**Small walking humanoid for labs and robot soccer**

**Who and why**
- Universities, research labs and soccer teams want a two-legged robot that they can program, carry and repair themselves.

**What it must do**
- 23 driven axes over legs, waist, arms and head.
- Stand on one leg for 5 s with the knee bent 50°, as for a kick.
- Bend each knee 110°, tilt each foot 20° to either side, and bow the head 40° to see a ball at its feet.
- Hold 0.5 kg at each hand with the arm straight out. Hands push; they need not grip.
- Run 2 hours on a charge, with a battery change in under 5 minutes.
- A stop button cuts all drives while the computer keeps running.
- With the drives off, a limp joint must not tear its own cables.

**Limits**
- 1,180 mm tall, 230 mm deep, 30 kg with battery.
- 48 V supply, never above 60 V DC.
- Liftable by one handle, proof load 650 N.
- Dry rooms up to 30 °C; lab floors and artificial turf.

**Must take**
- GPU computer, 100 x 87 x 52.5 mm with its fins, 60 W at 19 V.
- Depth camera, 90 mm wide, two M3 holes 45 mm apart behind.
- Array of six microphones on a 56 mm circle.
- Ethernet and USB sockets that can be reached from outside.

**Business**
- 200 robots a year.
- Middle of the market: cost matters, but not before robustness.
- We have CNC machining, sheet metal, assembly and electronics benches. Regular suppliers cast, forge, extrude, mould plastics and rubber, print, cut gears, wind motors and treat surfaces.

## Design

**What a kick asks of the joints**

1. *Loads.* The parts add up to about 33 kg by estimate, so I size for that.
   - Knee: with the thigh 236 long, the shin 280 and the knee axis set 14 back, a 50° bend puts the knee 101 mm off the line from hip to ankle. The 30.5 kg above it gives 300 N x 0.101 = 30 N m.
   - Hip roll: about 20 kg of upper body at 106 mm and a 6 kg free leg at 212 mm give 33 N m.
   - Shoulder: a 1.5 kg arm at half of 420 mm and 0.5 kg at its end give 5 N m.

2. *Sharing out the axes.* Six a leg, four an arm, one waist and two neck make 23. A wrist axis in each arm would make 25, and hands that only push don't need it.

**A motor on every axis**

3. *Drum drives.* Each drive is a closed drum with an outer-rotor motor, two planetary stages and a driver board. The ratios are 10 to 36. A strain-wave gear of 50:1 at the knee would be compact, but against 18:1 the rotor's inertia felt at the foot grows by (50/18)², nearly eightfold, and every landing passes through it.

4. *Three diameters, six drives.* The knee's 130 N m peak is 130/(18 x 0.92) = 7.9 N m at the rotor, or 53 kPa in the air gap of an 81 x 14.5 stator. The 60 mm stator of the next size down would need 26 mm of length for the same stress, and a knee 12 mm wider. So knee and hip pitch get 100 mm drums; waist, hip roll and hip yaw 80 mm; arms, ankles and neck 56 mm.

5. *Output bearing.* Both hip pitch drives at peak tilt the waist's output with 180 N m. Six class 12.9 M3 screws clamp its crossed-roller bearing with 18 kN, and the flange lifts only at about 230 N m.

6. *Yokes.* At neck pitch, shoulder roll, elbow, hip roll and knee one arm sits on the output and the other on a thin ball bearing behind the drum. A single arm would be lighter, but would leave all side moment to the output's own bearings. The far bearing floats 0.5 mm, so the fork is never strained sideways.

**Keeping weight out of the foot**

7. *Ankle.* Two drives in series at the ankle would be simplest. I put both in the calf, 100 and 159 mm under the knee, which halves their inertia about the hip. Each turns a 48 mm crank with a rod to a bar behind the ankle: together they pitch the foot, opposed they roll it. With the foot level the peak pitch torque is 2 x 60 x 38.2/44.7 = 103 N m.

8. *Ankle pins.* The cranks are set so that a rod's lever stays above 30 mm, which limits its force to 60/0.030 = 2 kN. Two rods load the 8 mm pitch pin with 4 kN, or 33 MPa in its two bushes.

**Two hips in 212 mm**

9. *Pelvis.* The hip pitch drums stand back to back, 4 mm apart. Held only by their front plates, they would bend those plates under leg roll. A saddle screwed to both caps turns 60 N m into a pair of 1.4 kN forces in the planes of saddle and plate.

**A torso round battery and computer**

10. *Frame.* A load-bearing shell would be cut open for the battery (126 x 106) and both flanks. Two 8 mm aluminium sides, a base and a deck carry the loads; the 2.5 mm shells only cover.

11. *Battery.* Thirteen cells in series reach 54.6 V when full. Fourteen would reach 58.8 V and leave little room for energy from braking joints. The pack holds 48 V x 10.5 Ah = 504 Wh.

12. *Cooling.* Two fans push 4 litres a second across the torso through a hood over the computer's fins. 60 W warms that air by 12 K.

13. *Stop.* The button has two contacts, each holding one of two transistor stages in series. Either cuts the drives; the computer is fed ahead of them.

**Limp joints, cables and a bowed chin**

14. *One loom a limb* runs from drum to drum with 48 V and CAN. A cable for each motor would take five past the hip pitch axis. A steel lug on every drive's plug takes the pull.

15. *Metal stops* stand 2° past the range wherever a limp joint would end on a loom or plug. The hip yaw pin, 38.5 mm from its axis, takes 60/0.0385 = 1.6 kN.

16. *Neck.* The pitch axis lies 9 mm ahead of the yaw axis and the collar is dished, to let the bowed chin pass.

**Making**
- Drum housings (6061, 4,600 a year): turned from tube, with all seats cut in one chucking so that bearing, gear and motor share an axis.
- Limb links and output flanges: 7075, milled or turned. Castings would be weaker and still need every seat machined.
- Rotor shafts, ankle crosses, heel bars and crank pins: 42CrMo4.
- Large shells, helmet and the larger limb covers: moulded PC-ABS, with most walls drafted by 1° or more. Thigh, shin and foot covers fit either leg, so one tool serves 400 a year.
- Forearms: moulded PA6-GF30, since they carry the hand's load.
- Handed calf and hip covers, collar and ducts: printed PA12, which saves their tools.
- Computer tray and sensor bracket: laser-cut, bent 5052.
- Bought: motors, gear sets, bearings, battery, computer, sensors, plugs.

**Assembly and service**
1. Build each drum from its output; the finished motor slides in from behind, then the cap with its board.
2. Build shins and feet, fitting rods with the foot level; then thighs and hips.
3. Build the torso frame with its drives, boards and computer; add pelvis and legs, and plug in the torso's drives while they can be reached.
4. Fit the back shell with its buttons, the chest, handle and side panels.
5. Add arms and head, plug the remaining looms and screw down their lugs.
6. Slide in the battery, zero the joints, test the stop.

Two screws free the battery. With its cap off and the output's magnet unscrewed, a drum gives up its motor, and the planets stay in.

**Check against the brief**

The changes named below aren't in the model that follows yet, and hold up its release.
- 23 axes: met.
- One-leg stand: to be tested. The knee needs 30 of its rated 40 N m, but hip roll needs 33 against 20 rated and 60 peak, so winding heat limits the time.
- Ranges: knee 123° (110° asked), foot 25° each way (20°), head 47° (40°): met. Chin clearance with the head turned: to be tested.
- 0.5 kg at the hand: met in torque, 5 of 12 N m rated at the shoulder; the ball has no fixing for a load. A strap round the wrist behind it must carry one.
- 2 hours: to be tested; the pack allows 252 W on average.
- Battery change: two screws; time to be tested.
- Stop: both stages are planned; to be tested. There are no brakes, so the robot collapses unless it is held. When the supply is cut, the driver boards must short their motors' windings so that it sinks slowly; until tests show that it does, it stands and walks only in a taut sling, and after that only with people further off than its own height, as it can still tip over.
- Cables safe when limp: stops fitted; to be tested. Other range ends have no stops of their own: how far those joints turn until link meets link, and whether their looms reach that far, must be worked out.
- Height 1,176 of 1,180 mm, depth 225 of 230 mm: met.
- Mass: missed, about 33 kg before looms. Over 3 kg must come out of housings and links, whose strength then has to be worked out again, or would the buyer accept the weight?
- 48 V, under 60 V: 54.6 V from the full pack, but braking joints raise it, most of all once the stop has parted them from the pack. No clamp is planned; the power board needs one that holds the buses under 60 V, and the rise under braking is to be tested with it.
- Handle, 650 N: the lower screw of each foot sees about 0.9 kN; to be proof-loaded.
- 30 °C room: to be tested.
- Lab floors and artificial turf: the soles' grip is to be tested on both. Fibres and granules can get into the open ankles, which need boots before they walk on turf.
- Camera (90 mm wide, holes 45 mm apart), six microphones on 56 mm, RJ45 and two USB sockets in the back: met. Computer: it fits, 87 mm wide between sides 100 mm apart, but its supply is missed: 60 W at 19 V is 3.2 A from a converter planned for 3 A. Camera and speaker at 3 W each and two rear USB sockets at 4.5 W can raise that to 75 W, or 3.9 A, so one for 5 A must replace it; to be tested.
- 200 a year: processes chosen for it. Cost: not costed; that must be done before release.
- Other weak spots: falls are not worked out and have to be before the design is let go, joints have no boots, and the small drums' cap screw holes lie 0.8 mm from the rim, so dowels take the shear there. A pack crushed in a fall can burn: its bay must pass drop tests, if need be with a metal back. Folding knees and elbows can crush fingers, and a boot would not prevent it: both must carry warning marks, and hands stay off them until the drives are cut and the robot lies or hangs.

design.py (build123d, millimetres) builds the pieces and their assembly, and ends with product, the parts list, where each made piece names the folder of its shop programs. Its other words: bodies: what moves as one, the first standing still; joins: how the copies of a body hold; joints: a tree, each at 0 in the pose drawn; loops: pins that close a linkage; couples: gears, screws, belts and cables; cables: drawn only; order: each copy with the way it comes from, and how far; show: about six seconds of the product at work; set: formed after fitting; yearly: how many are made in a year; spec: the ratings, loads, sizes and flows of such a product; drives: what moves each axis; tools: tool points with their payload; balances: it walks, flies, swims or balances. Part 1 of 5:

FILE: design.py
"""Booster a 1.18 m walking humanoid with 23 driven axes. It faces -y, and +x is its own left."""

import functools
import math
from bisect import bisect
from dataclasses import dataclass
from itertools import accumulate

from build123d import *


# ---------------------------------------------------------------- skeleton
HEIGHT = 1176
ANKLE_Z = 56  # pitch axis above the floor
ANKLE_DROP = 12  # roll axis under the pitch axis
SHIN = 280
KNEE_BACK = 14  # knee axis behind the thigh's axis
THIGH = 134  # hip yaw face to knee
HIP_YOKE = 82  # hip roll axis to hip yaw face
HIP_DROP = 20  # roll axis under the pitch axis
HIP_X = 106
HIP_FACE = 55.5  # output faces of the hip pitch drives
KNEE_Z = ANKLE_Z + SHIN
HIP_ROLL_Z = KNEE_Z + THIGH + HIP_YOKE
HIP_Z = HIP_ROLL_Z + HIP_DROP
WAIST_RISE = 68  # hip pitch axis to the waist's output face
WAIST_Z = HIP_Z + WAIST_RISE
SHOULDER_X, SHOULDER_RISE = 160, 265  # roll centre, above the waist
SHOULDER_FACE = 118  # output faces of the shoulder pitch drives
SHOULDER_YOKE = 55  # roll axis to shoulder yaw face
UPPER_ARM, FOREARM = 208, 212
ARM_SPREAD = 8
NECK_FACE_RISE, NECK = 298, 54  # waist to neck yaw face, and on to the top of the neck
NECK_Z = WAIST_Z + NECK_FACE_RISE + NECK
FORK = 31.5  # half the gap between the arms of the shoulder, elbow and hip yokes
KNEE_FORK, NECK_FORK = 32.5, 24.5
WAIST_RANGE, HIP_YAW_RANGE, KNEE_RANGE = (-58, 58), (-58, 58), (-11, 123)
NECK_YAW_RANGE, SHOULDER_PITCH_RANGE, SHOULDER_YAW_RANGE = (-90, 90), (-190, 70), (-130, 130)
STOP_PAST = 2  # degrees from the end of these ranges to the stops that keep a limp joint off its looms and plugs

# ---------------------------------------------------------------- fits and fasteners
PRESS, SLIP, LEAD = 0.02, 0.04, 0.5  # interference and clearance on the diameter; lead-in chamfer
N7, KNURL = 0.016, 0.08  # interference of a ball bearing's outer ring in its seat, and of a ring gear's knurl in its housing
SNUG, F7, FLOAT = 0.01, 0.02, 0.5  # clearance of a bearing ring that is pushed on, and of a pin in a plain bearing; end float of an idler bearing
BOND = 0.02  # clearance of a bearing ring that is set in retaining compound
WALL, SEAM, DRAFT = 2.5, 0.3, 1  # covers; degrees on those that are moulded
SHUT_OFF = 3  # degrees by which a cover's edges lean where the mould's halves meet
PITCH = {2: 0.4, 3: 0.5, 4: 0.7, 5: 0.8, 6: 1.0}
CLEARANCE = {2: 2.4, 2.9: 3.4, 3: 3.4, 4: 4.5, 5: 5.5, 6: 6.6}
HEADS = {"ISO4762": {2: (3.8, 2), 3: (5.5, 3), 4: (7, 4), 5: (8.5, 5), 6: (10, 6)}, "ISO7380": {3: (5.7, 1.65), 4: (7.6, 2.2), 5: (9.5, 2.75), 6: (10.5, 3.3)}, "TAPPING": {2.9: (5.5, 2.4)}}
KEYS = {"ISO4762": {2: 1.5, 3: 2.5, 4: 3, 5: 4, 6: 5}, "ISO7380": {3: 2, 4: 2.5, 5: 3, 6: 4}, "TAPPING": {2.9: 2}}
BEARINGS = {"688": (8, 16, 5), "6801": (12, 21, 5), "6802": (15, 24, 5), "6805": (25, 37, 7)}  # bore, outside, width
DOWEL_D, DOWEL_LENGTH, DOWEL_OUT = 3, 6, 2
RING_DOWELS = {3: (5, 4), 4: (6, 4), 5: (7, 5), 6: (8, 8)}  # by screw: outside, length


# ---------------------------------------------------------------- drives
@dataclass(frozen=True)
class Size:
    """What the drives of one diameter share. A drive's output face is its z = 0, its body lies toward -z and its socket looks along +y."""

    name: str
    d: float
    collar: float
    bore: float  # the motor's room
    nose: float  # pilot that locates the drive in its link
    face: float  # mounting face behind the output face
    lip: float  # output bearing behind the output face
    plate: float  # thickness of the link at the mounting face
    roller: tuple  # crossed-roller bearing: bore, outside, width
    clip: float  # thickness of the retaining ring behind it
    ball: str  # rotor bearings
    stator: tuple  # bore, outside, slots
    coils: tuple  # the stator's back iron, its end windings, and their gap to the web: 0 where they are potted and bonded to it
    bell: float  # the rotor bell's seat on its shaft
    mount: tuple  # count, circle, screw
    rear: float  # circle of the six cap screws
    out: tuple  # count, circle, thread
    spigot: float  # pilot on the output flange
    pins: tuple  # carrier's drive pins: circle, diameter
    ring: tuple  # ring gear: pitch circle, outside
    lugs: tuple  # on the ring gear: count, first angle
    board: float
    leads: tuple  # the stator's row of pins: pitch of the phases, y, diameter
    bridge: tuple  # the row of transistors above it on the board: length, width
    idler: str  # bearing on the cap's stub
    idler_gap: float
    bolts: float  # circle of the six screws that draw flange and carrier together; 0: one screw on the axis
    sun_fit: float  # interference of the sun's shank in the rotor shaft

    stack_start = property(lambda s: WEB_TOP + s.coils[2] + s.coils[1])  # from the board's face


SMALL = Size("Small", 56, 56, 46, 44, 5.5, 3.5, 3, (30, 41, 5), 1, "688", (20, 40, 18), (1.9, 1.5, 0), 16, (6, 50, "ISO7380 M3x8"), 51, (6, 22, 4), 12, (22, 4), (37.5, 44), (4, 45), 41, (9.4, -15, 1.5), (27, 4), "6802", 3, 0, 0.015)
MEDIUM = Size("Medium", 80, 88, 68, 70, 7, 4, 4, (50, 66, 8), 1.5, "6801", (34, 60, 24), (2.8, 2, 0.5), 24, (8, 78, "ISO7380 M4x10"), 74, (6, 32, 5), 20, (36, 5), (57.6, 67), (4, 45), 64, (13.5, -23, 2), (40, 7), "6805", 3, 42, 0.025)
LARGE = Size("Large", 100, 100, 88, 82, 7, 3, 4, (60, 76, 8), 1.5, "6801", (54, 81, 36), (2.8, 2, 0.5), 36, (8, 92, "ISO7380 M4x10"), 94, (6, 42, 5), 30, (46, 6), (75.6, 85), (8, 22.5), 82, (13.5, -32, 2), (40, 7), "6805", 5, 52, 0.025)
CAP, CAP_FLOOR, CAP_SPIGOT, CAP_SKIRT = 9, 2, 1.8, 1.5
CAP_PINS, CAP_PIN_DEEP, HANGER = (195, 345), 4.5, 5  # angles of the two dowels through web and cap, and their depth in the housing; a link's thickness under the screws of a drive that hangs by its cap
LUG_D, LUG_HIGH = 8.4, 2  # the ring gear's round lugs
CLIP_BEVEL, CLIP_GROOVE, CLIP_BITE, CLIP_RELIEF = 15, 1.5, 0.7, 0.2  # the retaining ring's bevel; its groove's depth, how deep it sits behind a bearing of full width, and how far the groove runs under the bearing
BOLT_POSTS, BOLT_SPREAD = (90, 210, 330), 12  # the carrier's posts between the planets; each takes two screws, this many degrees from its middle
COLLAR, NOSE_LIP, SPIGOT, LAND = 11, 2, 2, 1.5  # LAND: the wall between the retaining ring's groove and the ring gear
WEB_RIM, WEB, WEB_LIP, WEB_ROOT = 3, 1.5, 0.8, 1.3  # the stator's carrier: its rim between housing and cap, its plate, the lip under its bearings, the chamfer at its hub's root
BELL, RUN, AIR_GAP = 1.5, 0.5, 0.3  # RUN: the least room beside what turns
WEB_TOP = WEB_RIM + WEB  # from the board's face
BOARD_T, BOARD_EDGE = 1.6, 3.2  # its screws stand this far in from the rim
SUN_SHANK, STEM, SHAFT_NOSE = 6, 3, 8
# The rotor's ring has 14 poles, whose field cancels on the axis, where the output's disc is read; the disc's field is a fifteenth of the ring's where that is read.
RING_MAGNET, MAGNET_GAP, RING_READ = (14, 22, 1.5), 2, 11.5
HOLDER, HOLDER_PILOT, HOLDER_STUD = (5, 1.2, 2.8), (2.2, 1), (2, 3)  # the output magnet's holder: across its flats, their height, its whole head; diameter and length of its pilot and of its stud
STRIP, FET_HIGH = (3.6, WEB_RIM), 1  # width and height of the socket for the stator's pins, which bears on the web and so backs the board behind the transistors; a transistor's height
PAD_T, PAD_GAP = 1.5, 1.1  # the thermal pad on them, as bought and as squeezed: by 27 %, and by 11 % at the worst of the tolerances
SOCKET, SOCKET_OUT = (16, 10, 5.2), 3  # XT30 (2+2), for 48 V and CAN: wide, deep, high; how far it stands over the board's edge
PLUG_NECK, PLUG_BOOT, PORT = 6.5, (8, 7.2), 4.2  # the cap's notch holds the neck; the loom is spliced inside the moulded boot (long, thick), and leaves it this far to each side of the middle
PLUG_LUG, PLUG_SCREW_Z = (8, 1.5), 5.8  # width and thickness of the plug's steel lug; its screw in the housing, from the board's face
LEG_LOOM, ARM_LOOM, CLIP_T = 6, 4, 1.2  # two power cores of 2.5 or 0.75 mm2 and a CAN pair in one sheath; the foot of their clips


@dataclass(frozen=True)
class Drive:
    name: str
    size: Size
    length: float
    gears: float  # length of the reducer
    stages: tuple  # ratios, from the motor
    rated: float  # N m
    peak: float
    speed: float  # degrees a second
    flange: str
    pins: int = 3  # that reach from the carrier into the flange
    bearings: int = 1  # crossed rollers side by side: two where an arm or a crank hangs on the output alone
    keyed: bool = False  # two of its output screws stand in ring dowels

    ratio = property(lambda d: round(math.prod(d.stages)))
    gear_front = property(lambda d: -d.size.lip - d.bearings * d.size.roller[2])
    ring_front = property(lambda d: d.gear_front - d.size.clip - LAND)
    gear_back = property(lambda d: d.gear_front - d.gears)
    case_back = property(lambda d: CAP - d.length)
    bell_front = property(lambda d: d.gear_back - RUN - d.case_back)  # from the board's face
    stack = property(lambda d: d.bell_front - BELL - RUN - d.size.coils[1] - d.size.stack_start)


# Outer-rotor motors, with stators of 40 x 8.5, 40 x 11.5, 40 x 17.5, 60 x 10, 81 x 10 and 81 x 14.5: each joint's peak asks 36 to 53 kPa of their air gap, behind gears of 92 %.
# At their rated torque the three small ones lose about 17, 15 and 24 W, which their potted end windings pass to web and housing at 0.4 K/W.
NECK_DRIVE = Drive("Neck", SMALL, 46, 10, (4, 2.5), 3, 7, 690, "Neck")
ARM_DRIVE = Drive("Arm", SMALL, 60, 16, (6, 6), 12, 36, 1030, "Small", 6, 2)
ANKLE_DRIVE = Drive("Ankle", SMALL, 70, 20, (6, 6), 20, 60, 860, "Ankle", 6, 2, True)
HIP_DRIVE = Drive("Hip", MEDIUM, 60, 17.5, (5, 5), 20, 60, 690, "Medium")
SWING_DRIVE = Drive("Swing", LARGE, 53.5, 12, (4.5, 4), 30, 90, 720, "Large")
KNEE_DRIVE = Drive("Knee", LARGE, 60, 14, (4.5, 4), 40, 130, 690, "Knee", keyed=True)

# ---------------------------------------------------------------- modelling helpers
AXES = {"x": Vector(1, 0, 0), "y": Vector(0, 1, 0), "z": Vector(0, 0, 1)}
HALF_TURN = {"y": Rot(0, 0, 180), "z": Rot(0, 180, 0)}  # brings a piece that is symmetric in y or z to the other side
PLANES = {"x": Plane.YZ, "y": Plane.XZ, "z": Plane.XY}  # sketches are drawn in (y, z), (x, z) and (x, y)
sin, cos, tan = (lambda a, f=f: f(math.radians(a)) for f in (math.sin, math.cos, math.tan))


def way(axis):
    return AXES[axis[1]] * (1 if axis[0] == "+" else -1) if isinstance(axis, str) else Vector(axis)


def facing(axis, origin, up=None):
    """A place whose z lies along axis and whose y lies along up."""
    z = way(axis)
    y = way(up) if up else Vector(0, 0, 1) if abs(z.Z) < 0.9 else Vector(0, 1, 0)
    return Plane(origin, x_dir=y.cross(z), z_dir=z).location


def on(axis, level, points):
    """Places on the face that looks along axis, at that level."""
    return [facing(axis, PLANES[axis[1]].from_local_coords(p) + AXES[axis[1]] * level) for p in points]


def ring_of(count, circle_d, start=0.0):
    return [(circle_d / 2 * cos(start + 360 * k / count), circle_d / 2 * sin(start + 360 * k / count)) for k in range(count)]


def both(points):
    """The points and their mirror images."""
    return [(s * p[0], *p[1:]) for p in points for s in (1, -1)]


def symmetric(half):
    """A closed outline from its right half, drawn upward."""
    return [*half, *[(-p[0], *p[1:]) for p in reversed(half)]]


def circle(d, u=0.0, v=0.0):
    with BuildSketch() as sketch, Locations((u, v)):
        Circle(d / 2)
    return sketch.sketch


def rect(u0, u1, v0, v1, r=0.0):
    with BuildSketch() as sketch, Locations(((u0 + u1) / 2, (v0 + v1) / 2)):
        RectangleRounded(abs(u1 - u0), abs(v1 - v0), r) if r else Rectangle(abs(u1 - u0), abs(v1 - v0))
    return sketch.sketch


def slot(a, b, width):
    a, b = Vector(a), Vector(b)
    with BuildSketch() as sketch, Locations((a + b) / 2):
        SlotCenterToCenter((b - a).length, width, rotation=math.degrees(math.atan2(b.Y - a.Y, b.X - a.X)))
    return sketch.sketch


def enclosed(spans):
    """The face inside corners that are a point or three points of an arc, with straight lines between them."""
    with BuildSketch() as sketch:
        with BuildLine():
            for here, after in zip(spans, spans[1:] + spans[:1]):
                if len(here) == 3:
                    ThreePointArc(*here)
                if (here[-1] - after[0]).length > 1e-6:
                    Line(here[-1], after[0])
        make_face()
    return sketch.sketch


def polygon(corners):
    """Corners (u, v), or (u, v, radius) where they are rounded."""
    points, spans = [Vector(c[0], c[1]) for c in corners], []
    for k, (p, corner) in enumerate(zip(points, corners)):
        a, b = (points[k - 1] - p).normalized(), (points[(k + 1) % len(points)] - p).normalized()
        r, half = corner[2] if len(corner) > 2 else 0, a.get_angle(b) / 2
        spans.append([p + a * (r / tan(half)), p + (a + b).normalized() * (r / sin(half) - r), p + b * (r / tan(half))] if r else [p])
    return enclosed(spans)


def belt(wheels):
    """The outline of a belt laid anticlockwise round wheels (u, v, radius)."""
    def normal(a, b):
        return math.degrees(math.atan2(b[1] - a[1], b[0] - a[0]) - math.acos((a[2] - b[2]) / math.dist(a[:2], b[:2])))

    spans = []
    for k, w in enumerate(wheels):
        start = normal(wheels[k - 1], w)
        turn = (normal(w, wheels[(k + 1) % len(wheels)]) - start) % 360
        spans.append([Vector(w[0] + w[2] * cos(start + turn * t), w[1] + w[2] * sin(start + turn * t)) for t in (0, 0.5, 1)])
    return enclosed(spans)


def blended(radius, *shapes):
    """The shapes as one, with their inside corners rounded for the cutter."""
    with BuildSketch() as sketch:
        add(shapes)
        face = sketch.faces()[0]
        inside = lambda v: sum(face.is_inside(Vector(v.X + u, v.Y + w)) for u, w in ring_of(24, 0.2, 2))
        fillet([v for v in face.outer_wire().vertices() if inside(v) > 12], radius)
    return sketch.sketch


def pad(axis, start, end, *sketches, mode=Mode.ADD):
    """Extrudes sketches along an axis, from one level to another."""
    faces = [Pos(AXES[axis] * start) * (PLANES[axis] * face) for sketch in sketches for face in sketch.faces()]
    return extrude(faces, amount=abs(end - start), dir=AXES[axis] * math.copysign(1, end - start), mode=mode)


pocket = functools.partial(pad, mode=Mode.SUBTRACT)
keep = functools.partial(pad, mode=Mode.INTERSECT)
prism = functools.partial(pad, mode=Mode.PRIVATE)


def drafted(axis, start, end, outline, angle=DRAFT):
    """A prism whose outline(grow) widens by the draft from start to end."""
    ends = ((start, 0), (end, abs(end - start) * tan(angle)))
    return Solid.make_loft([Pos(AXES[axis] * level) * (PLANES[axis] * outline(grow).wire()) for level, grow in ends], ruled=True)


def roof(ridge, side):
    """What lies beyond a ridge along x at that height, whose slopes have draft toward both ends of y: side 1 above it, -1 under it."""
    return prism("x", -200, 200, polygon([(-SEAM / 3, ridge), (SEAM / 3, ridge), *[(y, ridge - side * 200 * tan(DRAFT) + up) for y, up in ((200, 0), (200, side * 60), (-200, side * 60), (-200, 0))]]))


def turned(profile, places=(Location(),), mode=Mode.ADD):
    """Revolves corners (diameter, z), or (diameter, z, chamfer), about the z of each place."""
    points, corners = [Vector(c[0] / 2, c[1]) for c in profile], []
    for k, (p, corner) in enumerate(zip(points, profile)):
        near = (points[k - 1], points[(k + 1) % len(points)])
        corners += [[p + (q - p).normalized() * corner[2]] for q in near] if len(corner) > 2 else [[p]]
    solid = revolve(Plane.XZ * enclosed(corners).face(), Axis.Z, mode=Mode.PRIVATE).solid()
    add([solid.moved(place) for place in places], mode=mode)


def holes(places, *steps):
    """Stepped holes along the z of each place; steps are (diameter, from, to), downward."""
    turned([(0, steps[0][1]), *[corner for d, top, end in steps for corner in ((d, top), (d, end))], (0, steps[-1][2])], places, Mode.SUBTRACT)


def seat(place, d, depth):
    """A fitting bore with its lead-in, from the place's z = 0 downward."""
    turned([(0, 0), (d + 2 * LEAD, 0), (d, -LEAD), (d, -depth), (0, -depth)], [place], Mode.SUBTRACT)


def rim_edges(part, axis, level):
    """The outer edges of the face at that level."""
    return [e for f in part.faces().filter_by(PLANES[axis]) if abs(f.center().dot(AXES[axis]) - level) < 1e-4 for e in f.outer_wire().edges()]


def mirrored(shape):
    with BuildPart() as part:
        add(shape)
        mirror(about=Plane.YZ, mode=Mode.REPLACE)
    return part.part


@dataclass
class Screws:
    """A pattern of screws: the places where their heads bear, and the thickness that they clamp."""

    kind: str
    seats: list
    grip: float

    standard = property(lambda s: s.kind.split()[0])
    d = property(lambda s: float(s.kind.split()[1].lstrip("M").split("x")[0]))
    length = property(lambda s: float(s.kind.split("x")[1]))
    counterbore = property(lambda s: round(HEADS[s.standard][s.d][0] + 0.7, 1))


def clearance(screws, sink=0.0):
    """Clearance holes, counterbored by sink."""
    holes(screws.seats, *([(screws.counterbore, sink, 0)] if sink else []), (CLEARANCE[screws.d], 0, -screws.grip))


def moulded_holes(screws):
    """Counterbores and clearance holes in a cover's bosses, drafted both ways from the seat."""
    wider = 2 * tan(0.6 * DRAFT)
    turned([(0, 35), (screws.counterbore + 35 * wider, 35), (screws.counterbore, 0), (CLEARANCE[screws.d], 0), (CLEARANCE[screws.d], -1),
            (CLEARANCE[screws.d] + (screws.grip - 1) * wider, -screws.grip), (0, -screws.grip)], screws.seats, Mode.SUBTRACT)


def tapped(screws, through=0.0, spare=2):
    """The threads that the screws go into: through a thickness, or blind with spare pitches and room for the tap."""
    if screws.standard == "TAPPING":
        return holes(screws.seats, (0.8 * screws.d, -screws.grip, -screws.length - 1))
    end = -screws.length - spare * PITCH[screws.d]
    steps = [(screws.d, -screws.grip, -screws.grip - through)] if through else [(screws.d, -screws.grip, end), (screws.d - PITCH[screws.d], end, end - 2 * PITCH[screws.d])]
    holes(screws.seats, *steps)


def ring_places(screws):
    """In the joint's face, round the first and the last screw of a row."""
    return [screws.seats[k] * Pos(0, 0, -screws.grip) for k in (0, -1)]


def opposed(screws):
    """Two screws of a bolt circle that stand across from each other."""
    return Screws(screws.kind, screws.seats[::len(screws.seats) // 2], screws.grip)


def ring_seats(screws, fit):
    """For the two ring dowels that carry a drive's torque across a screwed lap: fit -PRESS in the tapped piece, PRESS in the other"""
    d, length = RING_DOWELS[screws.d]
    holes(ring_places(screws), (d + fit, length / 2 + 0.5, -length / 2 - 0.5))


def bosses(screws, d, start, end):
    turned([(0, start), (d, start), (d, end), (0, end)], screws.seats)


def posts(screws, d):
    """The drafted bosses of a moulded cover, long enough to be trimmed to its wall."""
    with BuildPart() as part:
        turned([(0, 32), (d + 2 * (32 + screws.grip) * tan(DRAFT), 32), (d, -screws.grip), (0, -screws.grip)], screws.seats)
    return part.part


@dataclass
class Stop:
    """A round end stop on one link, at a radius and an angle about the joint's axis"""

    d: float
    radius: float
    angle: float
    span: tuple  # the joint's range

    at = property(lambda s: (s.radius * cos(s.angle), s.radius * sin(s.angle)))

    def groove(self):
        """Its way in the other link, with the joint in the middle of its range."""
        arc = self.span[1] - self.span[0] + 2 * STOP_PAST
        with BuildSketch() as sketch:
            with BuildLine(mode=Mode.PRIVATE):
                path = CenterArc((0, 0), self.radius, self.angle - arc / 2, arc)
            SlotArc(path, self.d + STOP_PLAY)
        return sketch.sketch


STOP_PLAY, STOP_LUG_W = 0.4, 5  # by which a groove is wider than its stop; width of the shoulder's lugs
WAIST_STOP, WAIST_STOP_BITE = Stop(8, 48, 90, WAIST_RANGE), 1.5  # a lug under the torso, and how far it reaches into the pelvis block
HIP_STOP, HIP_STOP_LENGTH, HIP_STOP_DEEP = Stop(5, 38.5, 112.5, HIP_YAW_RANGE), 12, 8  # a pin in the drive's mounting face, under the yoke's skirt
NECK_STOP, NECK_STOP_LENGTH = Stop(4, 25.5, -90, NECK_YAW_RANGE), 8  # a pin in the deck, under the column


def screw_stops(span, *angles):
    """The heads of cap screws in the free mounting holes of a small drive that hangs by its cap"""
    return [Stop(HEADS["ISO4762"][3][0], SMALL.mount[1] / 2, angle, span) for angle in angles]


def stop_screws(axis, output_face, stops):
    return Screws("ISO4762 M3x5", on(axis, output_face - SMALL.face, [stop.at for stop in stops]), 0)


def stop_lug(stops):
    """The arc round the drive's nose that those heads leave free; its hollow ends meet them"""
    with BuildSketch() as sketch:
        Circle(stops[0].radius + STOP_LUG_W / 2)
        Circle(stops[0].radius - STOP_LUG_W / 2, mode=Mode.SUBTRACT)
        add([stop.groove() for stop in stops], mode=Mode.SUBTRACT)
    return sketch.sketch


@dataclass
class Mount:
    """A drive at its place in a link. turn: how far its output flange is turned from its socket."""

    drive: Drive
    place: Location
    turn: float = 0.0

    out = property(lambda m: m.place * Rot(0, 0, m.turn))

    def front(self):
        size = self.drive.size
        count, circle_d, kind = size.mount
        return Screws(kind, [self.place * p for p in on("+z", size.plate - size.face, ring_of(count, circle_d))], size.plate)

    def rear(self, link=0.0, standard="ISO7380"):
        """The cap's screws: three, or six where the cap carries load, through a link of that thickness or the pelvis's web."""
        seats = on("-z", -self.drive.length - link, ring_of(6 if link or self.drive is SWING_DRIVE else 3, self.drive.size.rear))
        return Screws(f"{standard} M3x{25 if link else 20}", [self.place * p for p in seats], WEB_RIM + CAP + link)

    def hanger(self):
        """The screws of a drive that hangs by its cap: class 12.9, 3 kN each, with 8 of thread."""
        return self.rear(HANGER, "ISO4762")

    def cap_pins(self, level):
        """The two dowels that key housing, web, cap and link. They let the cap go on one way only, and lead it before the stator's pins meet their socket."""
        r = self.drive.size.rear / 2
        return [self.place * p for p in on("-z", level, [(r * cos(a), r * sin(a)) for a in CAP_PINS])]

    def plug_screw(self):
        size = self.drive.size
        return Screws("ISO7380 M3x6", [self.place * p for p in on("+y", size.d / 2 + PLUG_LUG[1], [(0, self.drive.case_back + PLUG_SCREW_Z)])], PLUG_LUG[1])

    def dowels(self):
        """In the mounting face, between the screws."""
        return [self.place * p for p in on("+z", -self.drive.size.face, ring_of(3, self.drive.size.mount[1], 30))]

    def output(self, kind, grip):
        return Screws(kind, [self.out * p for p in on("+z", grip, ring_of(*self.drive.size.out[:2]))], grip)


def seat_drive(mount):
    """In the link that carries a drive by its front: the bore for its nose and the screw holes."""
    size = mount.drive.size
    seat(mount.place * Pos(0, 0, -size.face) * Rot(180, 0, 0), size.nose + SLIP, size.plate)
    clearance(mount.front())


def seat_cap(mount, screws, depth):
    """In the link that carries a drive by its cap: the bore for the stub's shoulder and the screw holes."""
    seat(mount.place * Pos(0, 0, -mount.drive.length), stub_shoulder(mount.drive.size) + SLIP, depth)
    holes(screws.seats, (CLEARANCE[screws.d], 0, WEB_RIM + CAP - screws.grip))


def seat_hanger(mount, depth, thickness=HANGER):
    """In the link that a drive hangs on by its cap alone: the seat, and the holes for its two dowels."""
    screws = mount.hanger()
    seat_cap(mount, screws, depth)
    if thickness > HANGER:
        holes(screws.seats, (screws.counterbore, thickness - HANGER, 0))
    holes(mount.cap_pins(-mount.drive.length), (DOWEL_D + PRESS, thickness, 0))


def seat_output(mount, screws, sink=0.0, depth=SPIGOT + 0.5):
    """In the link that a drive moves: the bore for the flange's spigot, the dowel hole and the screw holes."""
    size, face = mount.drive.size, mount.out * Rot(180, 0, 0)
    seat(face, size.spigot + SLIP, depth)
    holes([face * Pos(0, -size.out[1] / 2)], (DOWEL_D + PRESS, 0, -DOWEL_OUT - 1))
    clearance(screws, sink)
    if mount.drive.keyed:
        ring_seats(opposed(screws), PRESS)


def seat_idler(mount):
    """In a yoke's far arm: the seat of the ball bearing behind the drive, relieved under its inner ring, which floats on the cap's stub."""
    size = mount.drive.size
    _, outside, width = BEARINGS[size.idler]
    place = mount.place * Pos(0, 0, -mount.drive.length - size.idler_gap)
    seat(place, outside - N7, width)
    holes([place], (outside - 3, 0, -width - 0.6))


def clip_seat(place, deep=2):
    """A flat land on a curved cover for a cable clip"""
    add([prism("z", -deep, 0, rect(-7.5, 7.5, -7.5, 7.5, 2)).moved(place)])
    add([prism("z", 0, 3, rect(-7.5, 7.5, -7.5, 7.5, 2)).moved(place)], mode=Mode.SUBTRACT)


def stub_shoulder(size):
    return BEARINGS[size.idler][0] + 3


# ---------------------------------------------------------------- sculpted bodies
UPRIGHT = Plane((0, 0, 0), x_dir=(0, 0, 1), z_dir=(0, 1, 0))  # rows (z, x0, x1, y0, y1, fullness, widest y)


def section(x, y0, y1, z0, z1, n, mid, slope):
    """The outline across X at x: y0 to y1 wide at height mid, z0 to z1 high. n: 2 an ellipse, 3 full, 6 nearly square. Both halves lean in from mid by slope."""
    y, half, edges = (y0 + y1) / 2, (y1 - y0) / 2, []
    for high in (z1 - mid, z0 - mid):
        turns = [k * math.pi / 400 for k in range(401)]
        rise = [abs(math.sin(t)) ** (2 / n) if 0 < k < 400 else 0 for k, t in enumerate(turns)]
        fine = [Vector(x, y + (half - slope * abs(high) * r) * math.copysign(abs(math.cos(t)) ** (2 / n), math.cos(t)), mid + high * r) for t, r in zip(turns, rise)]
        run = [0, *accumulate((b - a).length for a, b in zip(fine, fine[1:]))]
        spots = [(bisect(run, s := run[-1] * k / 12) - 1, s) for k in range(1, 12)]
        points = [fine[0], *(fine[i] + (fine[i + 1] - fine[i]) * ((s - run[i]) / (run[i + 1] - run[i])) for i, s in spots), fine[-1]]
        ways = [Vector(0, -slope * abs(high), sign * high).normalized() * (run[-1] / 12) for sign in (1, -1)]
        edges.append(Edge.make_spline(points, ways, parameters=list(range(13)), scale=False))
    return Wire(edges)


def domed(row, depth, tip):
    """Rows that close an end as a dome, whose tip lies at that y."""
    x, y0, y1, z0, z1, n, mid = row
    y = (y0 + y1) / 2
    shares = (0.12, 0.2, 0.3, 0.4, 0.5, 0.6, 0.7, 0.8, 0.87, 0.93, 0.97, 0.99, 1)
    return [(x + depth * (1 - math.sqrt(1 - f * f)), y + (y0 - y) * f, y + (y1 - y) * f, tip + (z0 - tip) * f, tip + (z1 - tip) * f, n, tip + (mid - tip) * f) for f in shares]


def even(rows, count):
    """Rows at even steps, on curves that pass through the given ones and never overshoot them."""
    steps = [math.hypot(b[0] - a[0], max(abs(v - u) for u, v in zip(a[1:5], b[1:5]))) for a, b in zip(rows, rows[1:])]
    rates = [[(v - u) / h for u, v in zip(a, b)] for a, b, h in zip(rows, rows[1:], steps)]
    slopes = [rates[0], *([2 * p * q / (p + q) if p * q > 0 else 0 for p, q in zip(a, b)] for a, b in zip(rates, rates[1:])), rates[-1]]
    out = []
    for i in range(count):
        s, k = i * sum(steps) / (count - 1), 0
        while k < len(steps) - 1 and s > steps[k]:
            s, k = s - steps[k], k + 1
        t, h = s / steps[k], steps[k]
        out.append([(1 + 2 * t) * (1 - t) ** 2 * a + t * (1 - t) ** 2 * h * p + t * t * (3 - 2 * t) * b + t * t * (t - 1) * h * q for a, b, p, q in zip(rows[k], rows[k + 1], slopes[k], slopes[k + 1])])
    return out


@functools.cache
def body(rows, wall=0.0, start=(0, 0), end=(0, 0), count=12, draft=0):
    """A smooth upright solid through rows; start and end close it with domes (depth, y of the tip). With wall: the room inside, which runs past an open end."""
    if wall:
        last = len(rows) - 1
        slope = lambda k, i: (rows[min(k + 1, last)][i] - rows[max(k - 1, 0)][i]) / (rows[min(k + 1, last)][0] - rows[max(k - 1, 0)][0])
        rows = [(r[0], *(r[i] + wall * math.hypot(1, slope(k, i)) * (1 if i % 2 else -1) for i in range(1, 5)), *r[5:]) for k, r in enumerate(rows)]
    for sign, (depth, tip) in ((1, start), (-1, end)):
        first, *rest = rows[::sign]
        first = (first[0] + sign * (wall if depth else -bool(wall)), *first[1:])
        rows = ((domed(first, sign * (depth - wall), tip) if depth else [first]) + rest)[::sign]
    return Solid.make_loft([UPRIGHT * section(*r, tan(draft)) for r in even(rows, count)])


# ---------------------------------------------------------------- pieces of the drives
def clip_groove(drive):
    """For the output bearing's retaining ring, at its floor: back, front, diameter. Its back wall slopes like the ring's bevel."""
    size = drive.size
    return drive.gear_front - size.clip + CLIP_GROOVE * tan(CLIP_BEVEL), drive.gear_front + CLIP_RELIEF, size.roller[1] + 2 * CLIP_GROOVE


def ring_lugs(size, play=0.0):
    count, first = size.lugs
    return [circle(LUG_D + play, *p) for p in ring_of(count, size.ring[1] + 2 * LUG_HIGH - LUG_D, first)]


def drive_housing(drive):
    """Bored from behind in one chucking: the output bearing's seat and groove, the ring gear's seat, then the motor's room, which takes the web's spigot. The ring gear's lugs slide down milled grooves."""
    size, mount = drive.size, Mount(drive, Location())
    outside, back, front = size.roller[1], drive.case_back + WEB_RIM, NOSE_LIP - size.lip
    collar = [(size.collar, -size.face - COLLAR, LEAD), (size.d, -size.face - COLLAR)] if size.collar > size.d else []
    low, high, groove = clip_groove(drive)
    with BuildPart() as part:
        turned([(outside - 4, front), (size.nose, front, LEAD), (size.nose, -size.face), (size.collar, -size.face, LEAD), *collar, (size.d, back, 0.3), (size.bore + SLIP, back, 0.3),
                (size.bore + SLIP, drive.gear_back), (size.ring[1] - PRESS, drive.gear_back, 0.3), (size.ring[1] - PRESS, drive.ring_front),
                (outside + BOND, drive.ring_front, 0.2), (outside + BOND, -size.lip), (outside - 4, -size.lip)])
        turned([(0, high), (groove, high), (groove, low), (outside, drive.gear_front - size.clip), (0, drive.gear_front - size.clip)], mode=Mode.SUBTRACT)
        pocket("z", back, drive.ring_front, *ring_lugs(size, PRESS))
        for z in cooling_grooves(drive):
            turned([(size.d + 1, z), (size.d - 2 * GROOVE_DEEP, z), (size.d - 2 * GROOVE_DEEP, z - GROOVE), (size.d + 1, z - GROOVE)], mode=Mode.SUBTRACT)
        tapped(mount.front())
        tapped(mount.rear(THIGH_INNER_T) if drive is KNEE_DRIVE else mount.hanger())
        holes(mount.cap_pins(back), (DOWEL_D - PRESS, 0, -CAP_PIN_DEEP - 1))
        tapped(mount.plug_screw(), through=(size.d - size.bore) / 2 + 1)
        if drive is ANKLE_DRIVE:
            holes(mount.dowels(), (DOWEL_D - PRESS, 0, -DOWEL_LENGTH / 2 - 1))
        if drive is HIP_DRIVE:
            holes(on("+z", -size.face, [HIP_STOP.at]), (HIP_STOP.d - PRESS, 0, -HIP_STOP_DEEP - 1))
    return part.part


GROOVE, GROOVE_DEEP = 1.5, 0.6


def cooling_grooves(drive):
    return [drive.case_back + z for z in {"Hip": range(14, 31, 4), "Arm": (16.5, 31)}.get(drive.name, ())]


def output_flange(drive):
    """Clamps the inner rings of the output bearings against the reducer's carrier, whose pins drive it."""
    size, back = drive.size, drive.gear_front + 0.2
    bore = size.roller[0]
    with BuildPart() as part:
        turned([(0, SPIGOT), (size.spigot, SPIGOT, LEAD), (size.spigot, 0), (bore + 4, 0, 0.3), (bore + 4, -size.lip), (bore - SNUG, -size.lip), (bore - SNUG, back, LEAD), (0, back)])
        screws, (boss, top) = carrier_screws(drive), carrier_boss(drive)
        holes([Location()], (boss + SLIP, top + 0.3, back))
        holes(screws.seats, (screws.counterbore, SPIGOT - screws.seats[0].position.Z, 0), (CLEARANCE[screws.d], 0, -screws.grip))
        if size.bolts:
            holes([Location()], (boss + 0.2, SPIGOT, FLANGE_SCREW_Z))
        holes(on("+z", 0, ring_of(*size.out[:2])), (size.out[2], 0, back))
        holes(on("+z", 0, [(0, size.out[1] / 2)]), (DOWEL_D - PRESS, 0, DOWEL_OUT - DOWEL_LENGTH - 1))
        holes(on("-z", back, ring_of(drive.pins, size.pins[0], 30)), (size.pins[1] + PIN_PLAY, 0, -PIN_DEEP - 1))
        if drive.keyed:
            ring_seats(output_keys(drive), -PRESS)
    return part.part


FLANGE_SCREW_Z, BOLT_Z, CARRIER_THREAD, PIN_DEEP = -1.2, -3.8, 6.8, 4
PIN_PLAY = 0.1  # round the carrier's drive pins, so that they all go in at once; retaining compound fills it


def carrier_boss(drive):
    """The carrier's pilot in the flange: diameter, top. Where it takes a screw, it is narrower than the screw's head."""
    return (10, drive.gear_front + 3) if drive.size.bolts else (6, FLANGE_SCREW_Z - 2.3)


def carrier_screws(drive):
    """They clamp the bearing's inner ring between flange and carrier. Six of class 12.9 give 18 kN, and the flange's shoulder lifts at 230 N m (medium) or 280 (large)."""
    r = drive.size.bolts / 2
    if not r:
        return Screws("ISO7380 M4x8", [Pos(0, 0, FLANGE_SCREW_Z)], FLANGE_SCREW_Z - carrier_boss(drive)[1])
    return Screws("ISO4762 M3x12", on("+z", BOLT_Z, [(r * cos(a + s * BOLT_SPREAD), r * sin(a + s * BOLT_SPREAD)) for a in BOLT_POSTS for s in (-1, 1)]), BOLT_Z - drive.gear_front)


def output_keys(drive):
    return opposed(Mount(drive, Location()).output(f"ISO4762 M{drive.size.out[2]}x16", 0))


def hub_top(size):
    return WEB_TOP + WEB_LIP + 2 * BEARINGS[size.ball][2]


def motor_pins(size):
    """The stator's pins: three phases, and between them its thermistor's two: x, y, diameter."""
    pitch, y, d = size.leads
    return [*[(k * pitch, y, d) for k in (-1, 0, 1)], *[(s * pitch / 2, y, 0.8) for s in (-1, 1)]]


def cap_pin_holes(size):
    return [circle(DOWEL_D + PRESS, size.rear / 2 * cos(a), size.rear / 2 * sin(a)) for a in CAP_PINS]


def bearing_web(size):
    """The wall between board and motor, clamped by its rim between housing and cap. Its hub carries the stator and holds both rotor bearings. z = 0 is the board's face."""
    outside, hub, top = BEARINGS[size.ball][1], size.stator[0], hub_top(size)
    recess, room, pilot = RING_MAGNET[1] + 1, size.bore - 2 * CAP_SKIRT, size.bore - 1 + SLIP
    step = hub + 2 * size.coils[0]
    with BuildPart() as part:
        turned([(outside - 3, WEB_TOP), (recess, WEB_TOP), (recess, WEB_RIM), (room, WEB_RIM), (room, CAP_SPIGOT + 0.2), (pilot, CAP_SPIGOT + 0.2), (pilot, 0, 0.3), (size.d, 0, 0.3), (size.d, WEB_RIM, 0.3),
                (size.bore, WEB_RIM), (size.bore, WEB_TOP, 0.3), (step, WEB_TOP, *[WEB_ROOT] * (size is SMALL)), (step, size.stack_start), (hub - SLIP, size.stack_start), (hub - SLIP, top, 0.3),
                (outside - N7, top, 0.3), (outside - N7, WEB_TOP + WEB_LIP), (outside - 3, WEB_TOP + WEB_LIP)])
        holes(on("+z", WEB_RIM, ring_of(6, size.rear)), (CLEARANCE[3], 0, -WEB_RIM))
        pocket("z", 0, WEB_RIM, *cap_pin_holes(size))
        pocket("z", WEB_RIM, WEB_TOP, *[circle(round(d + 1.7, 1), x, y) for x, y, d in motor_pins(size)])
        if size is LARGE:
            holes(on("+z", top, ring_of(8, (hub + outside) / 2, 22.5)), (11, 0, WEB_TOP - top))
    return part.part


def rotor_shaft(drive):
    """A hollow shaft with the seat of the rotor bell, and a nose for the rotor's encoder ring. z = 0 is the board's face.
    The sun's shank, pressed in on the bench before anything else, swells the journal to the bearings' k5."""
    size, front = drive.size, drive.bell_front
    bore, under, nose, step, tip = BEARINGS[size.ball][0], front - BELL, SHAFT_NOSE - SLIP, WEB_TOP + WEB_LIP, MAGNET_GAP + RING_MAGNET[2]
    with BuildPart() as part:
        turned([(SUN_SHANK, front), (size.bell - SLIP, front, 0.3), (size.bell - SLIP, under), (size.bell + 3, under), (size.bell + 3, under - 0.8), (bore + 2.4, under - 0.8), (bore + 2.4, hub_top(size)),
                (bore, hub_top(size)), (bore, step), (nose, step - 0.5 * (bore == SHAFT_NOSE)), (nose, tip, 0.2), (SUN_SHANK, tip)])
    return part.part


def board_screws(size):
    return Screws("ISO4762 M2x5", on("+z", 0, ring_of(2, size.board - 2 * BOARD_EDGE)), BOARD_T)


def bridge_y(size):
    """The middle of the row of transistors."""
    return size.leads[1] + size.leads[2] + size.bridge[1] / 2 + 0.2


def rear_cap(size, stub):
    """Carries the driver board, whose transistors lie against its ledge through a thermal pad. z = 0 is the board's face. Behind may be a stub for an idler bearing."""
    room, floor, ledge = size.bore - 2 * CAP_SKIRT, CAP_FLOOR - CAP, -BOARD_T - FET_HIGH - PAD_GAP
    bore, _, width = BEARINGS[size.idler]
    shoulder, end = stub_shoulder(size), -CAP - size.idler_gap - width
    step = end + width + FLOAT
    tail = [(shoulder, -CAP), (shoulder, step, 0.3), (bore - SNUG, step), (bore - SNUG, end, LEAD), (0, end)] if stub else [(0, -CAP)]
    boss = size.board / 2 - BOARD_EDGE
    with BuildPart() as part:
        turned([(0, -BOARD_T), (room, -BOARD_T), (room, CAP_SPIGOT), (size.bore - 1, CAP_SPIGOT, 0.3), (size.bore - 1, 0), (size.d, 0, 0.3), (size.d, -CAP, 0.3), *tail])
        for depth, start, inset in ((ledge, -room, 0.2), (floor, bridge_y(size) + size.bridge[1] / 2, 0.5)):
            with BuildSketch(mode=Mode.PRIVATE) as hollow:
                Circle(room / 2 - inset)
                add([*[slot((s * boss, 0), (s * room, 0), 5 + 2 * inset) for s in (1, -1)], rect(-room, room, -2 * room, start)], mode=Mode.SUBTRACT)
                fillet([v for v in hollow.vertices() if math.hypot(v.X, v.Y) > room / 2 - inset - 0.1], 2.1)
            pocket("z", -BOARD_T, depth, hollow.sketch)
        pocket("z", CAP_SPIGOT, floor, rect(-SOCKET[0] / 2 - 0.3, SOCKET[0] / 2 + 0.3, 0, size.d))
        holes(on("-z", -CAP, ring_of(6, size.rear)), (CLEARANCE[3], 0, -CAP))
        pocket("z", -CAP, 0, *cap_pin_holes(size))
        tapped(board_screws(size))
    return part.part


def socket_pins(size):
    """Plus and minus, then the CAN pair: x, y, hole."""
    y = size.board / 2 - 4.8
    return [(-5, y, 1.7), (0, y, 1.7), (4.6, y + 1, 0.7), (4.6, y - 1, 0.7)]


def driver_board(size):
    """The bare board; its underside, with both encoder chips, looks at the rotor."""
    with BuildPart() as part:
        pad("z", 0, BOARD_T, circle(size.board))
        holes(on("+z", BOARD_T, ring_of(2, size.board - 2 * BOARD_EDGE)), (2.2, 0, -BOARD_T))
        pocket("z", 0, BOARD_T, *[circle(d, x, y) for x, y, d in (*socket_pins(size), *motor_pins(size))])
    return part.part


def make_neck_housing(): return drive_housing(NECK_DRIVE)
def make_arm_housing(): return drive_housing(ARM_DRIVE)
def make_ankle_housing(): return drive_housing(ANKLE_DRIVE)
def make_hip_housing(): return drive_housing(HIP_DRIVE)
def make_swing_housing(): return drive_housing(SWING_DRIVE)
def make_knee_housing(): return drive_housing(KNEE_DRIVE)
def make_neck_rotor_shaft(): return rotor_shaft(NECK_DRIVE)
def make_arm_rotor_shaft(): return rotor_shaft(ARM_DRIVE)
def make_ankle_rotor_shaft(): return rotor_shaft(ANKLE_DRIVE)
def make_hip_rotor_shaft(): return rotor_shaft(HIP_DRIVE)
def make_swing_rotor_shaft(): return rotor_shaft(SWING_DRIVE)
def make_knee_rotor_shaft(): return rotor_shaft(KNEE_DRIVE)
def make_neck_flange(): return output_flange(NECK_DRIVE)
def make_small_flange(): return output_flange(ARM_DRIVE)
def make_ankle_flange(): return output_flange(ANKLE_DRIVE)
def make_medium_flange(): return output_flange(HIP_DRIVE)
def make_large_flange(): return output_flange(SWING_DRIVE)
def make_knee_flange(): return output_flange(KNEE_DRIVE)
def make_small_web(): return bearing_web(SMALL)
def make_medium_web(): return bearing_web(MEDIUM)
def make_large_web(): return bearing_web(LARGE)
def make_small_cap(): return rear_cap(SMALL, False)
def make_small_stub_cap(): return rear_cap(SMALL, True)
def make_medium_stub_cap(): return rear_cap(MEDIUM, True)
def make_large_stub_cap(): return rear_cap(LARGE, True)
def make_small_driver_board(): return driver_board(SMALL)
def make_medium_driver_board(): return driver_board(MEDIUM)
def make_large_driver_board(): return driver_board(LARGE)


# ---------------------------------------------------------------- bought parts of the drives, and standard parts
def tube(bore, outside, start, end, edge=0.3):
    with BuildPart() as part:
        turned([(bore, start, edge), (outside, start, edge), (outside, end, edge), (bore, end, edge)])
    return part.part


def stator(drive):
    """Wound teeth round their back iron, with five stiff pins that plug into the board. z = 0 is the board's face; the slots are drawn shallow."""
    (bore, outside, slots), (yoke, winding, _), back = drive.size.stator, drive.size.coils, drive.size.stack_start
    inner, front = bore + 2 * yoke + 0.6, back + drive.stack
    with BuildPart() as part:
        turned([(bore, back, 0.3), (inner, back), (inner, back - winding, *[WEB_ROOT] * (drive.size is SMALL)), (outside - 0.6, back - winding), (outside - 0.6, back), (outside, back),
                (outside, front), (outside - 0.6, front), (outside - 0.6, front + winding), (inner, front + winding), (inner, front), (bore, front)])
        with BuildSketch(Plane.XY.offset(back)), PolarLocations(outside / 2, slots):
            Rectangle(3, 1.6)
        extrude(amount=drive.stack + winding, mode=Mode.SUBTRACT)
        pad("z", 0.2, back - winding, *[circle(d, x, y) for x, y, d in motor_pins(drive.size)])
    return part.part


def magnet_rotor(drive):
    """The bell, with its magnets inside. z = 0 is the board's face."""
    size, front = drive.size, drive.bell_front
    inside, outside = size.stator[1] + 2 * AIR_GAP, size.bore - 2 * RUN
    with BuildPart() as part:
        turned([(size.bell, front), (outside, front, 0.3), (outside, size.stack_start - 0.5), (inside, size.stack_start - 0.5), (inside, front - BELL), (size.bell, front - BELL)])
    return part.part


def gear_stages(drive):
    """(front, back, sun's pitch circle) of both stages, from the output; the teeth are left undrawn."""
    front, back = drive.ring_front, drive.gear_back + 0.3
    suns = [drive.size.ring[0] / (ratio - 1) for ratio in reversed(drive.stages)]
    split = front + 0.64 * (back + 1.5 - front)
    return [(front, split, suns[0]), (split - 1.5, back, suns[1])]


def ring_gear(drive):
    """Its lugs take the reducer's reaction, with 24 MPa at most on their flanks; a straight knurl centres it and takes out their play. The knurl's pitch is drawn coarse."""
    front, teeth, outside = drive.ring_front, drive.size.ring[0], drive.size.ring[1] - PRESS + KNURL
    with BuildPart() as part:
        turned([(teeth, front), (outside, front, 0.3), (outside, drive.gear_back), (teeth, drive.gear_back)])
        with BuildSketch(Plane.XY.offset(front)), PolarLocations(outside / 2, 36, start_angle=5):
            Rectangle(0.7, 0.7, rotation=45)
        extrude(amount=drive.gear_back - front, mode=Mode.SUBTRACT)
        pad("z", front, drive.gear_back, *[lug.cut(circle(outside - 2)) for lug in ring_lugs(drive.size)])
    return part.part


def sun_gear(drive):
    """Its shank is pressed into the rotor shaft up to the teeth, and holds three times the motor's peak."""
    front, _, d = gear_stages(drive)[-1]
    shank, back, end = SUN_SHANK + drive.size.sun_fit, drive.gear_back - RUN, drive.case_back + WEB_TOP + WEB_LIP
    with BuildPart() as part:
        turned([(STEM + 0.6, front - 0.3), (d, front - 0.3, 0.3), (d, back), (shank, back), (shank, end, 0.3), (STEM + 0.6, end)])
    return part.part

def holder_screw(drive):
    """The stud of the output magnet's holder, in the end of the carrier's stem."""
    return Screws(f"ISO4762 M{HOLDER_STUD[0]}x{HOLDER_PILOT[1] + HOLDER_STUD[1]}", on("-z", drive.case_back + MAGNET_GAP + HOLDER[2], [(0, 0)]), HOLDER_PILOT[1])


def planet_carrier(drive):
    """The output carrier with the planets of both stages, its drive pins, and the stem that takes the output's angle back to the board."""
    size, front, stages = drive.size, drive.gear_front, gear_stages(drive)
    teeth, tip = size.ring[0], drive.case_back + MAGNET_GAP + HOLDER[2]
    screws, (boss, high) = carrier_screws(drive), carrier_boss(drive)
    with BuildPart() as part:
        turned([(0, high), (boss, high, 0.3), (boss, front), (size.roller[0] + 4, front), (size.roller[0] + 4, stages[0][0]), (STEM, stages[0][0]), (STEM, tip), (0, tip)])
        turned([(0, front), (size.pins[1], front), (size.pins[1], front + PIN_DEEP + 0.2, 0.3), (0, front + PIN_DEEP + 0.2)], [Pos(*p) for p in ring_of(drive.pins, size.pins[0], 30)])
        for top, back, sun in stages:
            pad("z", top, back, *[circle((teeth - sun) / 2 - 0.5, *p) for p in ring_of(3, (teeth + sun) / 2, 30)])
        pad("z", *stages[0][:2], circle(stages[0][2]))
        pad("z", stages[0][1], stages[1][0], circle(teeth - 4))
        if size.bolts:
            spots = [(p.position.X, p.position.Y) for p in screws.seats]
            pad("z", *stages[0][:2], *[slot(a, b, 5.5) for a, b in zip(spots[::2], spots[1::2])])
        tapped(screws, through=CARRIER_THREAD)
        holes([holder_screw(drive).seats[0]], (HOLDER_PILOT[0] + SNUG, 0, -HOLDER_PILOT[1]), (HOLDER_STUD[0], -HOLDER_PILOT[1], -HOLDER_PILOT[1] - HOLDER_STUD[1] - 1))
    return part.part


def roller_ring(size, outer):
    bore, outside, width = size.roller
    middle = (bore + outside) / 2
    return tube(*((middle + 0.1, outside) if outer else (bore, middle)), -size.lip - width, -size.lip)


def retaining_ring(size):
    """Split and bevelled: it springs out along the groove's slope until it wedges the outer ring against the housing's lip, and so takes up 0.2 of play. z = 0 is that ring's back."""
    outside = size.roller[1]
    rim = outside + 2 * CLIP_BITE
    with BuildPart() as part:
        turned([(outside - 4.5, 0), (rim, 0), (rim, CLIP_BITE * tan(CLIP_BEVEL) - size.clip), (outside, -size.clip), (outside - 4.5, -size.clip)])
        pocket("z", 0, -size.clip, rect(-4, 4, 0, outside))
    return part.part


def encoder_ring():
    """The magnet on its hub. z = 0 is the board's face."""
    bore, outside, t = RING_MAGNET
    back, front = MAGNET_GAP + t, WEB_TOP + WEB_LIP
    with BuildPart() as part:
        turned([(SHAFT_NOSE, front), (SHAFT_NOSE + 2.4, front), (SHAFT_NOSE + 2.4, back + 0.5), (outside, back + 0.5), (outside, MAGNET_GAP), (bore, MAGNET_GAP), (bore, back), (SHAFT_NOSE, back)])
    return part.part


def motor_socket(size):
    """Soldered on the board's underside, about the middle of its row."""
    (wide, high), pins = STRIP, motor_pins(size)
    with BuildPart() as part:
        pad("z", 0, high, slot((pins[0][0], 0), (pins[2][0], 0), wide))
        for x, _, d in pins:
            turned([(0, high), (d + 0.6, high), (d + PRESS, high - 0.3), (d + PRESS, 0), (0, 0)], [Pos(x, 0)], Mode.SUBTRACT)
    return part.part


def thermal_pad(size):
    """As bought: the transistors sink into it."""
    long, wide = size.bridge
    with BuildPart() as part:
        pad("z", 0, PAD_T, rect(-long / 2, long / 2, -wide / 2, wide / 2, 1))
    return part.part


def ball_ring(code, outer):
    bore, outside, width = BEARINGS[code]
    between = bore + 0.32 * (outside - bore)
    return tube(*((between + 0.1, outside) if outer else (bore, between)), 0, width)


def plug_key(grow=0.0):
    x, z = SOCKET[0] / 2 - 0.7 + grow, SOCKET[2] / 2 - 0.6 + grow
    return polygon([(-x, -z), (x, -z), (x, z - 1.2), (x - 1.2, z), (-x, z)])


def drive_socket():
    """Soldered on the board's edge. About the middle of its keyed mouth, which opens along +y."""
    wide, deep, high = SOCKET
    with BuildPart() as part:
        pad("z", -high / 2, high / 2, rect(-wide / 2, wide / 2, -deep, 0))
        pocket("y", 0, -6, plug_key())
    return part.part


def drive_plug(size):
    """About the socket's mouth. Its boot is moulded onto the loom and round a steel lug, which is screwed to the housing; its neck fills the cap's notch. So lug and notch take the loom's pull and leverage, and the socket none."""
    (wide, _, high), (long, thick), (lug, t) = SOCKET, PLUG_BOOT, PLUG_LUG
    axis, eye = -size.board / 2 - SOCKET_OUT, PLUG_SCREW_Z + BOARD_T + high / 2
    skin = axis + size.d / 2
    with BuildPart() as part:
        pad("y", skin - 1, skin + t, slot((0, high / 2), (0, eye), lug).cut(rect(-lug, lug, -lug, 0), circle(CLEARANCE[3], 0, eye)))
        pocket("z", high / 2, eye + lug, circle(size.d, 0, axis))
        pad("y", -5.5, 0, plug_key(PRESS))
        pad("y", 0, PLUG_NECK, rect(-wide / 2 - 0.2, wide / 2 + 0.2, -high / 2, high / 2, 1))
        pad("y", PLUG_NECK, PLUG_NECK + long, rect(-wide / 2, wide / 2, -high / 2, thick - high / 2, 1))
    return part.part


def plug_way(mount, reach):
    """What a link leaves free beside a drive for the plug's lug and its screw, out to that radius"""
    start, half = mount.drive.case_back, PLUG_LUG[0] / 2 + 1
    return prism("z", start - CAP, start + PLUG_SCREW_Z + half, rect(-half, half, 0, reach, 3.2)).moved(mount.place)


def screw(kind):
    s = Screws(kind, [], 0)
    (head, high), key = HEADS[s.standard][s.d], KEYS[s.standard][s.d]
    crown = [(head, high, 0.1 * high)] if s.standard == "ISO4762" else [(head, 1.2), (0.75 * head, 1.2), (0.65 * head, 0.7 * high), (0.45 * head, high)] if s.standard == "FLANGED" else [(head, 0.15 * high), (0.85 * head, 0.6 * high), (0.55 * head, high)]
    tip = [(s.d, 0.8 * s.d - s.length), (0.6, -s.length)] if s.standard == "TAPPING" else [(s.d, -s.length, 0.12 * s.d)]
    with BuildPart() as part:
        turned([(0, high), (0, -s.length), *reversed(tip), (s.d, 0), (head, 0), *crown])
        with BuildSketch(Plane.XY.offset(high)):
            RegularPolygon(key / 2, 6, major_radius=False)
        extrude(amount=-0.55 * high, mode=Mode.SUBTRACT)
    return part.part


def dowel(d, length):
    with BuildPart() as part:
        turned([(0, 0), (d, 0, 0.1 * d), (d, length, 0.1 * d), (0, length)])
    return part.part


def ring_dowel(screw_d):
    d, length = RING_DOWELS[screw_d]
    return tube(screw_d + 0.2, d, -length / 2, length / 2, 0.2)


def cable_clip(d):
    """An adhesive mount on z = 0, with a tie round a cable that runs along y."""
    with BuildPart() as part:
        pad("z", 0, CLIP_T, rect(-7, 7, -7, 7, 2))
        pad("y", -2.5, 2.5, circle(d + 2, 0, CLIP_T + d / 2 + 0.2))
        pocket("y", -2.5, 2.5, circle(d + 0.2, 0, CLIP_T + d / 2 + 0.2))
    return part.part


def output_magnet():
    """A diametric disc, potted in a brass holder that screws into the carrier's stem up to its shoulder and is centred by its pilot. z = 0 is the magnet's face."""
    (flats, high, head), (pilot, long), (stud, thread) = HOLDER, HOLDER_PILOT, HOLDER_STUD
    with BuildPart() as part:
        with BuildSketch():
            RegularPolygon(flats / 2, 6, major_radius=False)
        extrude(amount=high)
        turned([(0, high), (flats - 0.2, high), (flats - 0.2, head), (pilot, head), (pilot, head + long), (stud, head + long), (stud, head + long + thread, 0.2), (0, head + long + thread)])
    return part.part


# ---------------------------------------------------------------- pelvis: about the middle of the hip pitch axis
PELVIS_HALF = HIP_FACE - LARGE.face  # the side plates' inner faces
PELVIS_BLOCK = (30, 52)  # half depth, underside
PELVIS_R = 54
LOOM_X, PELVIS_SOCKET = 12, 45  # the leg looms under the torso; degrees by which the hip pitch sockets look down from behind
PELVIS_BACK = facing((0, cos(PELVIS_SOCKET), -sin(PELVIS_SOCKET)), (0, 0, 0), "+x")
PELVIS_CLIPS = [Rot(-17, 0, 0) * facing("+y", (LOOM_X, PELVIS_R + 2.2, 0)), PELVIS_BACK * Pos(0, 35, PELVIS_R + 1.4)]  # at the end of the waist's loop and the start of the hip's
HIP_PITCH = Mount(SWING_DRIVE, facing("+x", (HIP_FACE, 0, 0), (0, cos(PELVIS_SOCKET), -sin(PELVIS_SOCKET))))
WAIST = Mount(HIP_DRIVE, facing("-z", (0, 0, WAIST_RISE), "+y"))
WAIST_SCREWS = WAIST.output("ISO4762 M5x16", 7)
PELVIS_LUG, LUG_FACE = (42, 62.5, 14), 2  # the lugs that the web hangs from: how far they reach, top, thickness; their face
PELVIS_WEB_HALF = HIP_FACE + SWING_DRIVE.case_back  # the web is as wide as both caps
PELVIS_WEB_SCREWS = Screws("ISO4762 M6x25", on("-x", -PELVIS_WEB_HALF, both([(36, 57)])), PELVIS_WEB_HALF + LUG_FACE)
SADDLE_ANGLE, SADDLE_T, SADDLE_X, SADDLE_THREAD = 35, 6, 6.7, 9.5  # the screws from web into cap: degrees above level, the web's thickness under them, their distance from the middle, their holes' depth in the cap
SADDLE_WAYS = [Vector(0, s * cos(SADDLE_ANGLE), sin(SADDLE_ANGLE)) for s in (1, -1)]
SADDLE_SCREWS = Screws("ISO4762 M4x12", [facing(tuple(w), w * (LARGE.d / 2 + SADDLE_T) + Vector(SADDLE_X, 0, 0)) for w in SADDLE_WAYS], SADDLE_T)
LAP_RIB = 2.5  # on a thin plate, under the heads of screws that stand in ring dowels: it leaves a floor of 3.5 over their seats
PELVIS_EAR, PELVIS_CHEEK = (42, 43), (6.3, 14, 4.5)  # the cover's screws; its cheeks: how far they stand out, their lower end, their bevel
PELVIS_ROW = [(y, 60) for y in (-20, 0, 20)]
PELVIS_SCREWS = Screws("ISO4762 M5x16", on("+x", PELVIS_HALF + LARGE.plate + LAP_RIB, PELVIS_ROW), LARGE.plate + LAP_RIB)
PELVIS_COVER_SCREWS = Screws("TAPPING 2.9x13", on("+x", PELVIS_HALF + LARGE.plate, both([PELVIS_EAR])), LARGE.plate)


def mirror_place(place):
    """The place of the copy on the other side, for a piece that is symmetric about its own YZ plane."""
    p = Plane(place)
    return Plane((-p.origin.X, p.origin.Y, p.origin.Z), x_dir=(p.x_dir.X, -p.x_dir.Y, -p.x_dir.Z), z_dir=(-p.z_dir.X, p.z_dir.Y, p.z_dir.Z)).location


def opposite(screws):
    return Screws(screws.kind, [mirror_place(place) for place in screws.seats], screws.grip)


def paired(screws):
    return Screws(screws.kind, [*screws.seats, *opposite(screws).seats], screws.grip)


def shifted(screws, place):
    return Screws(screws.kind, [place * s for s in screws.seats], screws.grip)


def make_pelvis_block():
    """Joins the waist's output to the two side plates and the web between them"""
    (deep, under), (reach, top, thick) = PELVIS_BLOCK, PELVIS_LUG
    with BuildPart() as part:
        pad("z", under, WAIST_RISE, rect(-PELVIS_HALF, PELVIS_HALF, -deep, deep, 4))
        pad("z", under, top, rect(LUG_FACE, LUG_FACE + thick, -reach, reach))
        pocket("z", under, WAIST_RISE - WAIST_SCREWS.grip, rect(-32, 32, -24, 24, 8))
        pocket("z", WAIST_RISE - WAIST_STOP_BITE - RUN, WAIST_RISE, WAIST_STOP.groove())
        seat_output(WAIST, WAIST_SCREWS, depth=WAIST_SCREWS.grip)
        for screws in (PELVIS_SCREWS, opposite(PELVIS_SCREWS)):
            tapped(screws)
            ring_seats(screws, -PRESS)
        tapped(PELVIS_WEB_SCREWS, through=thick)
    return part.part


def make_pelvis_web():
    """A saddle over the caps of both hip pitch drives, screwed to each, so that a leg's roll moment is a pair of forces in the planes of web and plate, 1.4 kN at 60 N m, and bends neither.
    The caps stand 4 apart, and the screw holes take up the stack's tolerance. Its notch fits round the block"""
    (deep, under), (reach, top, _), half = PELVIS_BLOCK, PELVIS_LUG, PELVIS_WEB_HALF
    out, up = Vector(cos(SADDLE_ANGLE), sin(SADDLE_ANGLE)), Vector(-sin(SADDLE_ANGLE), cos(SADDLE_ANGLE))
    land = out * (LARGE.d / 2 + SADDLE_T)
    foot, toe, root = land - out * 12 - up * 6.5, land - up * 6.5, land + up * ((land.X - reach) / sin(SADDLE_ANGLE))
    with BuildPart() as part:
        pad("x", -half, half, polygon(symmetric([(foot.X, foot.Y), (toe.X, toe.Y, 1), (root.X, root.Y, 5.2), (reach, top, 3), (deep + SLIP, top), (deep + SLIP, under), (20, under, 2.2), (17, under + 3, 2)])))
        pocket("x", -half, half, circle(LARGE.d + SLIP), *[circle(4.5, *p) for p in both([(deep - 1.4, under + 1.4)])])
        pocket("x", LUG_FACE, half, *[rect(s * (deep - 1), s * (reach + 1), under, top) for s in (1, -1)])
        clearance(PELVIS_WEB_SCREWS)
        holes(paired(SADDLE_SCREWS).seats, (CLEARANCE[4], 0, -SADDLE_T - 1))
    return part.part


def cap_saddle_screws():
    """In a hip pitch cap's own frame, for the left side and the right."""
    return paired(shifted(SADDLE_SCREWS, (HIP_PITCH.place * Pos(0, 0, SWING_DRIVE.case_back)).inverse()))
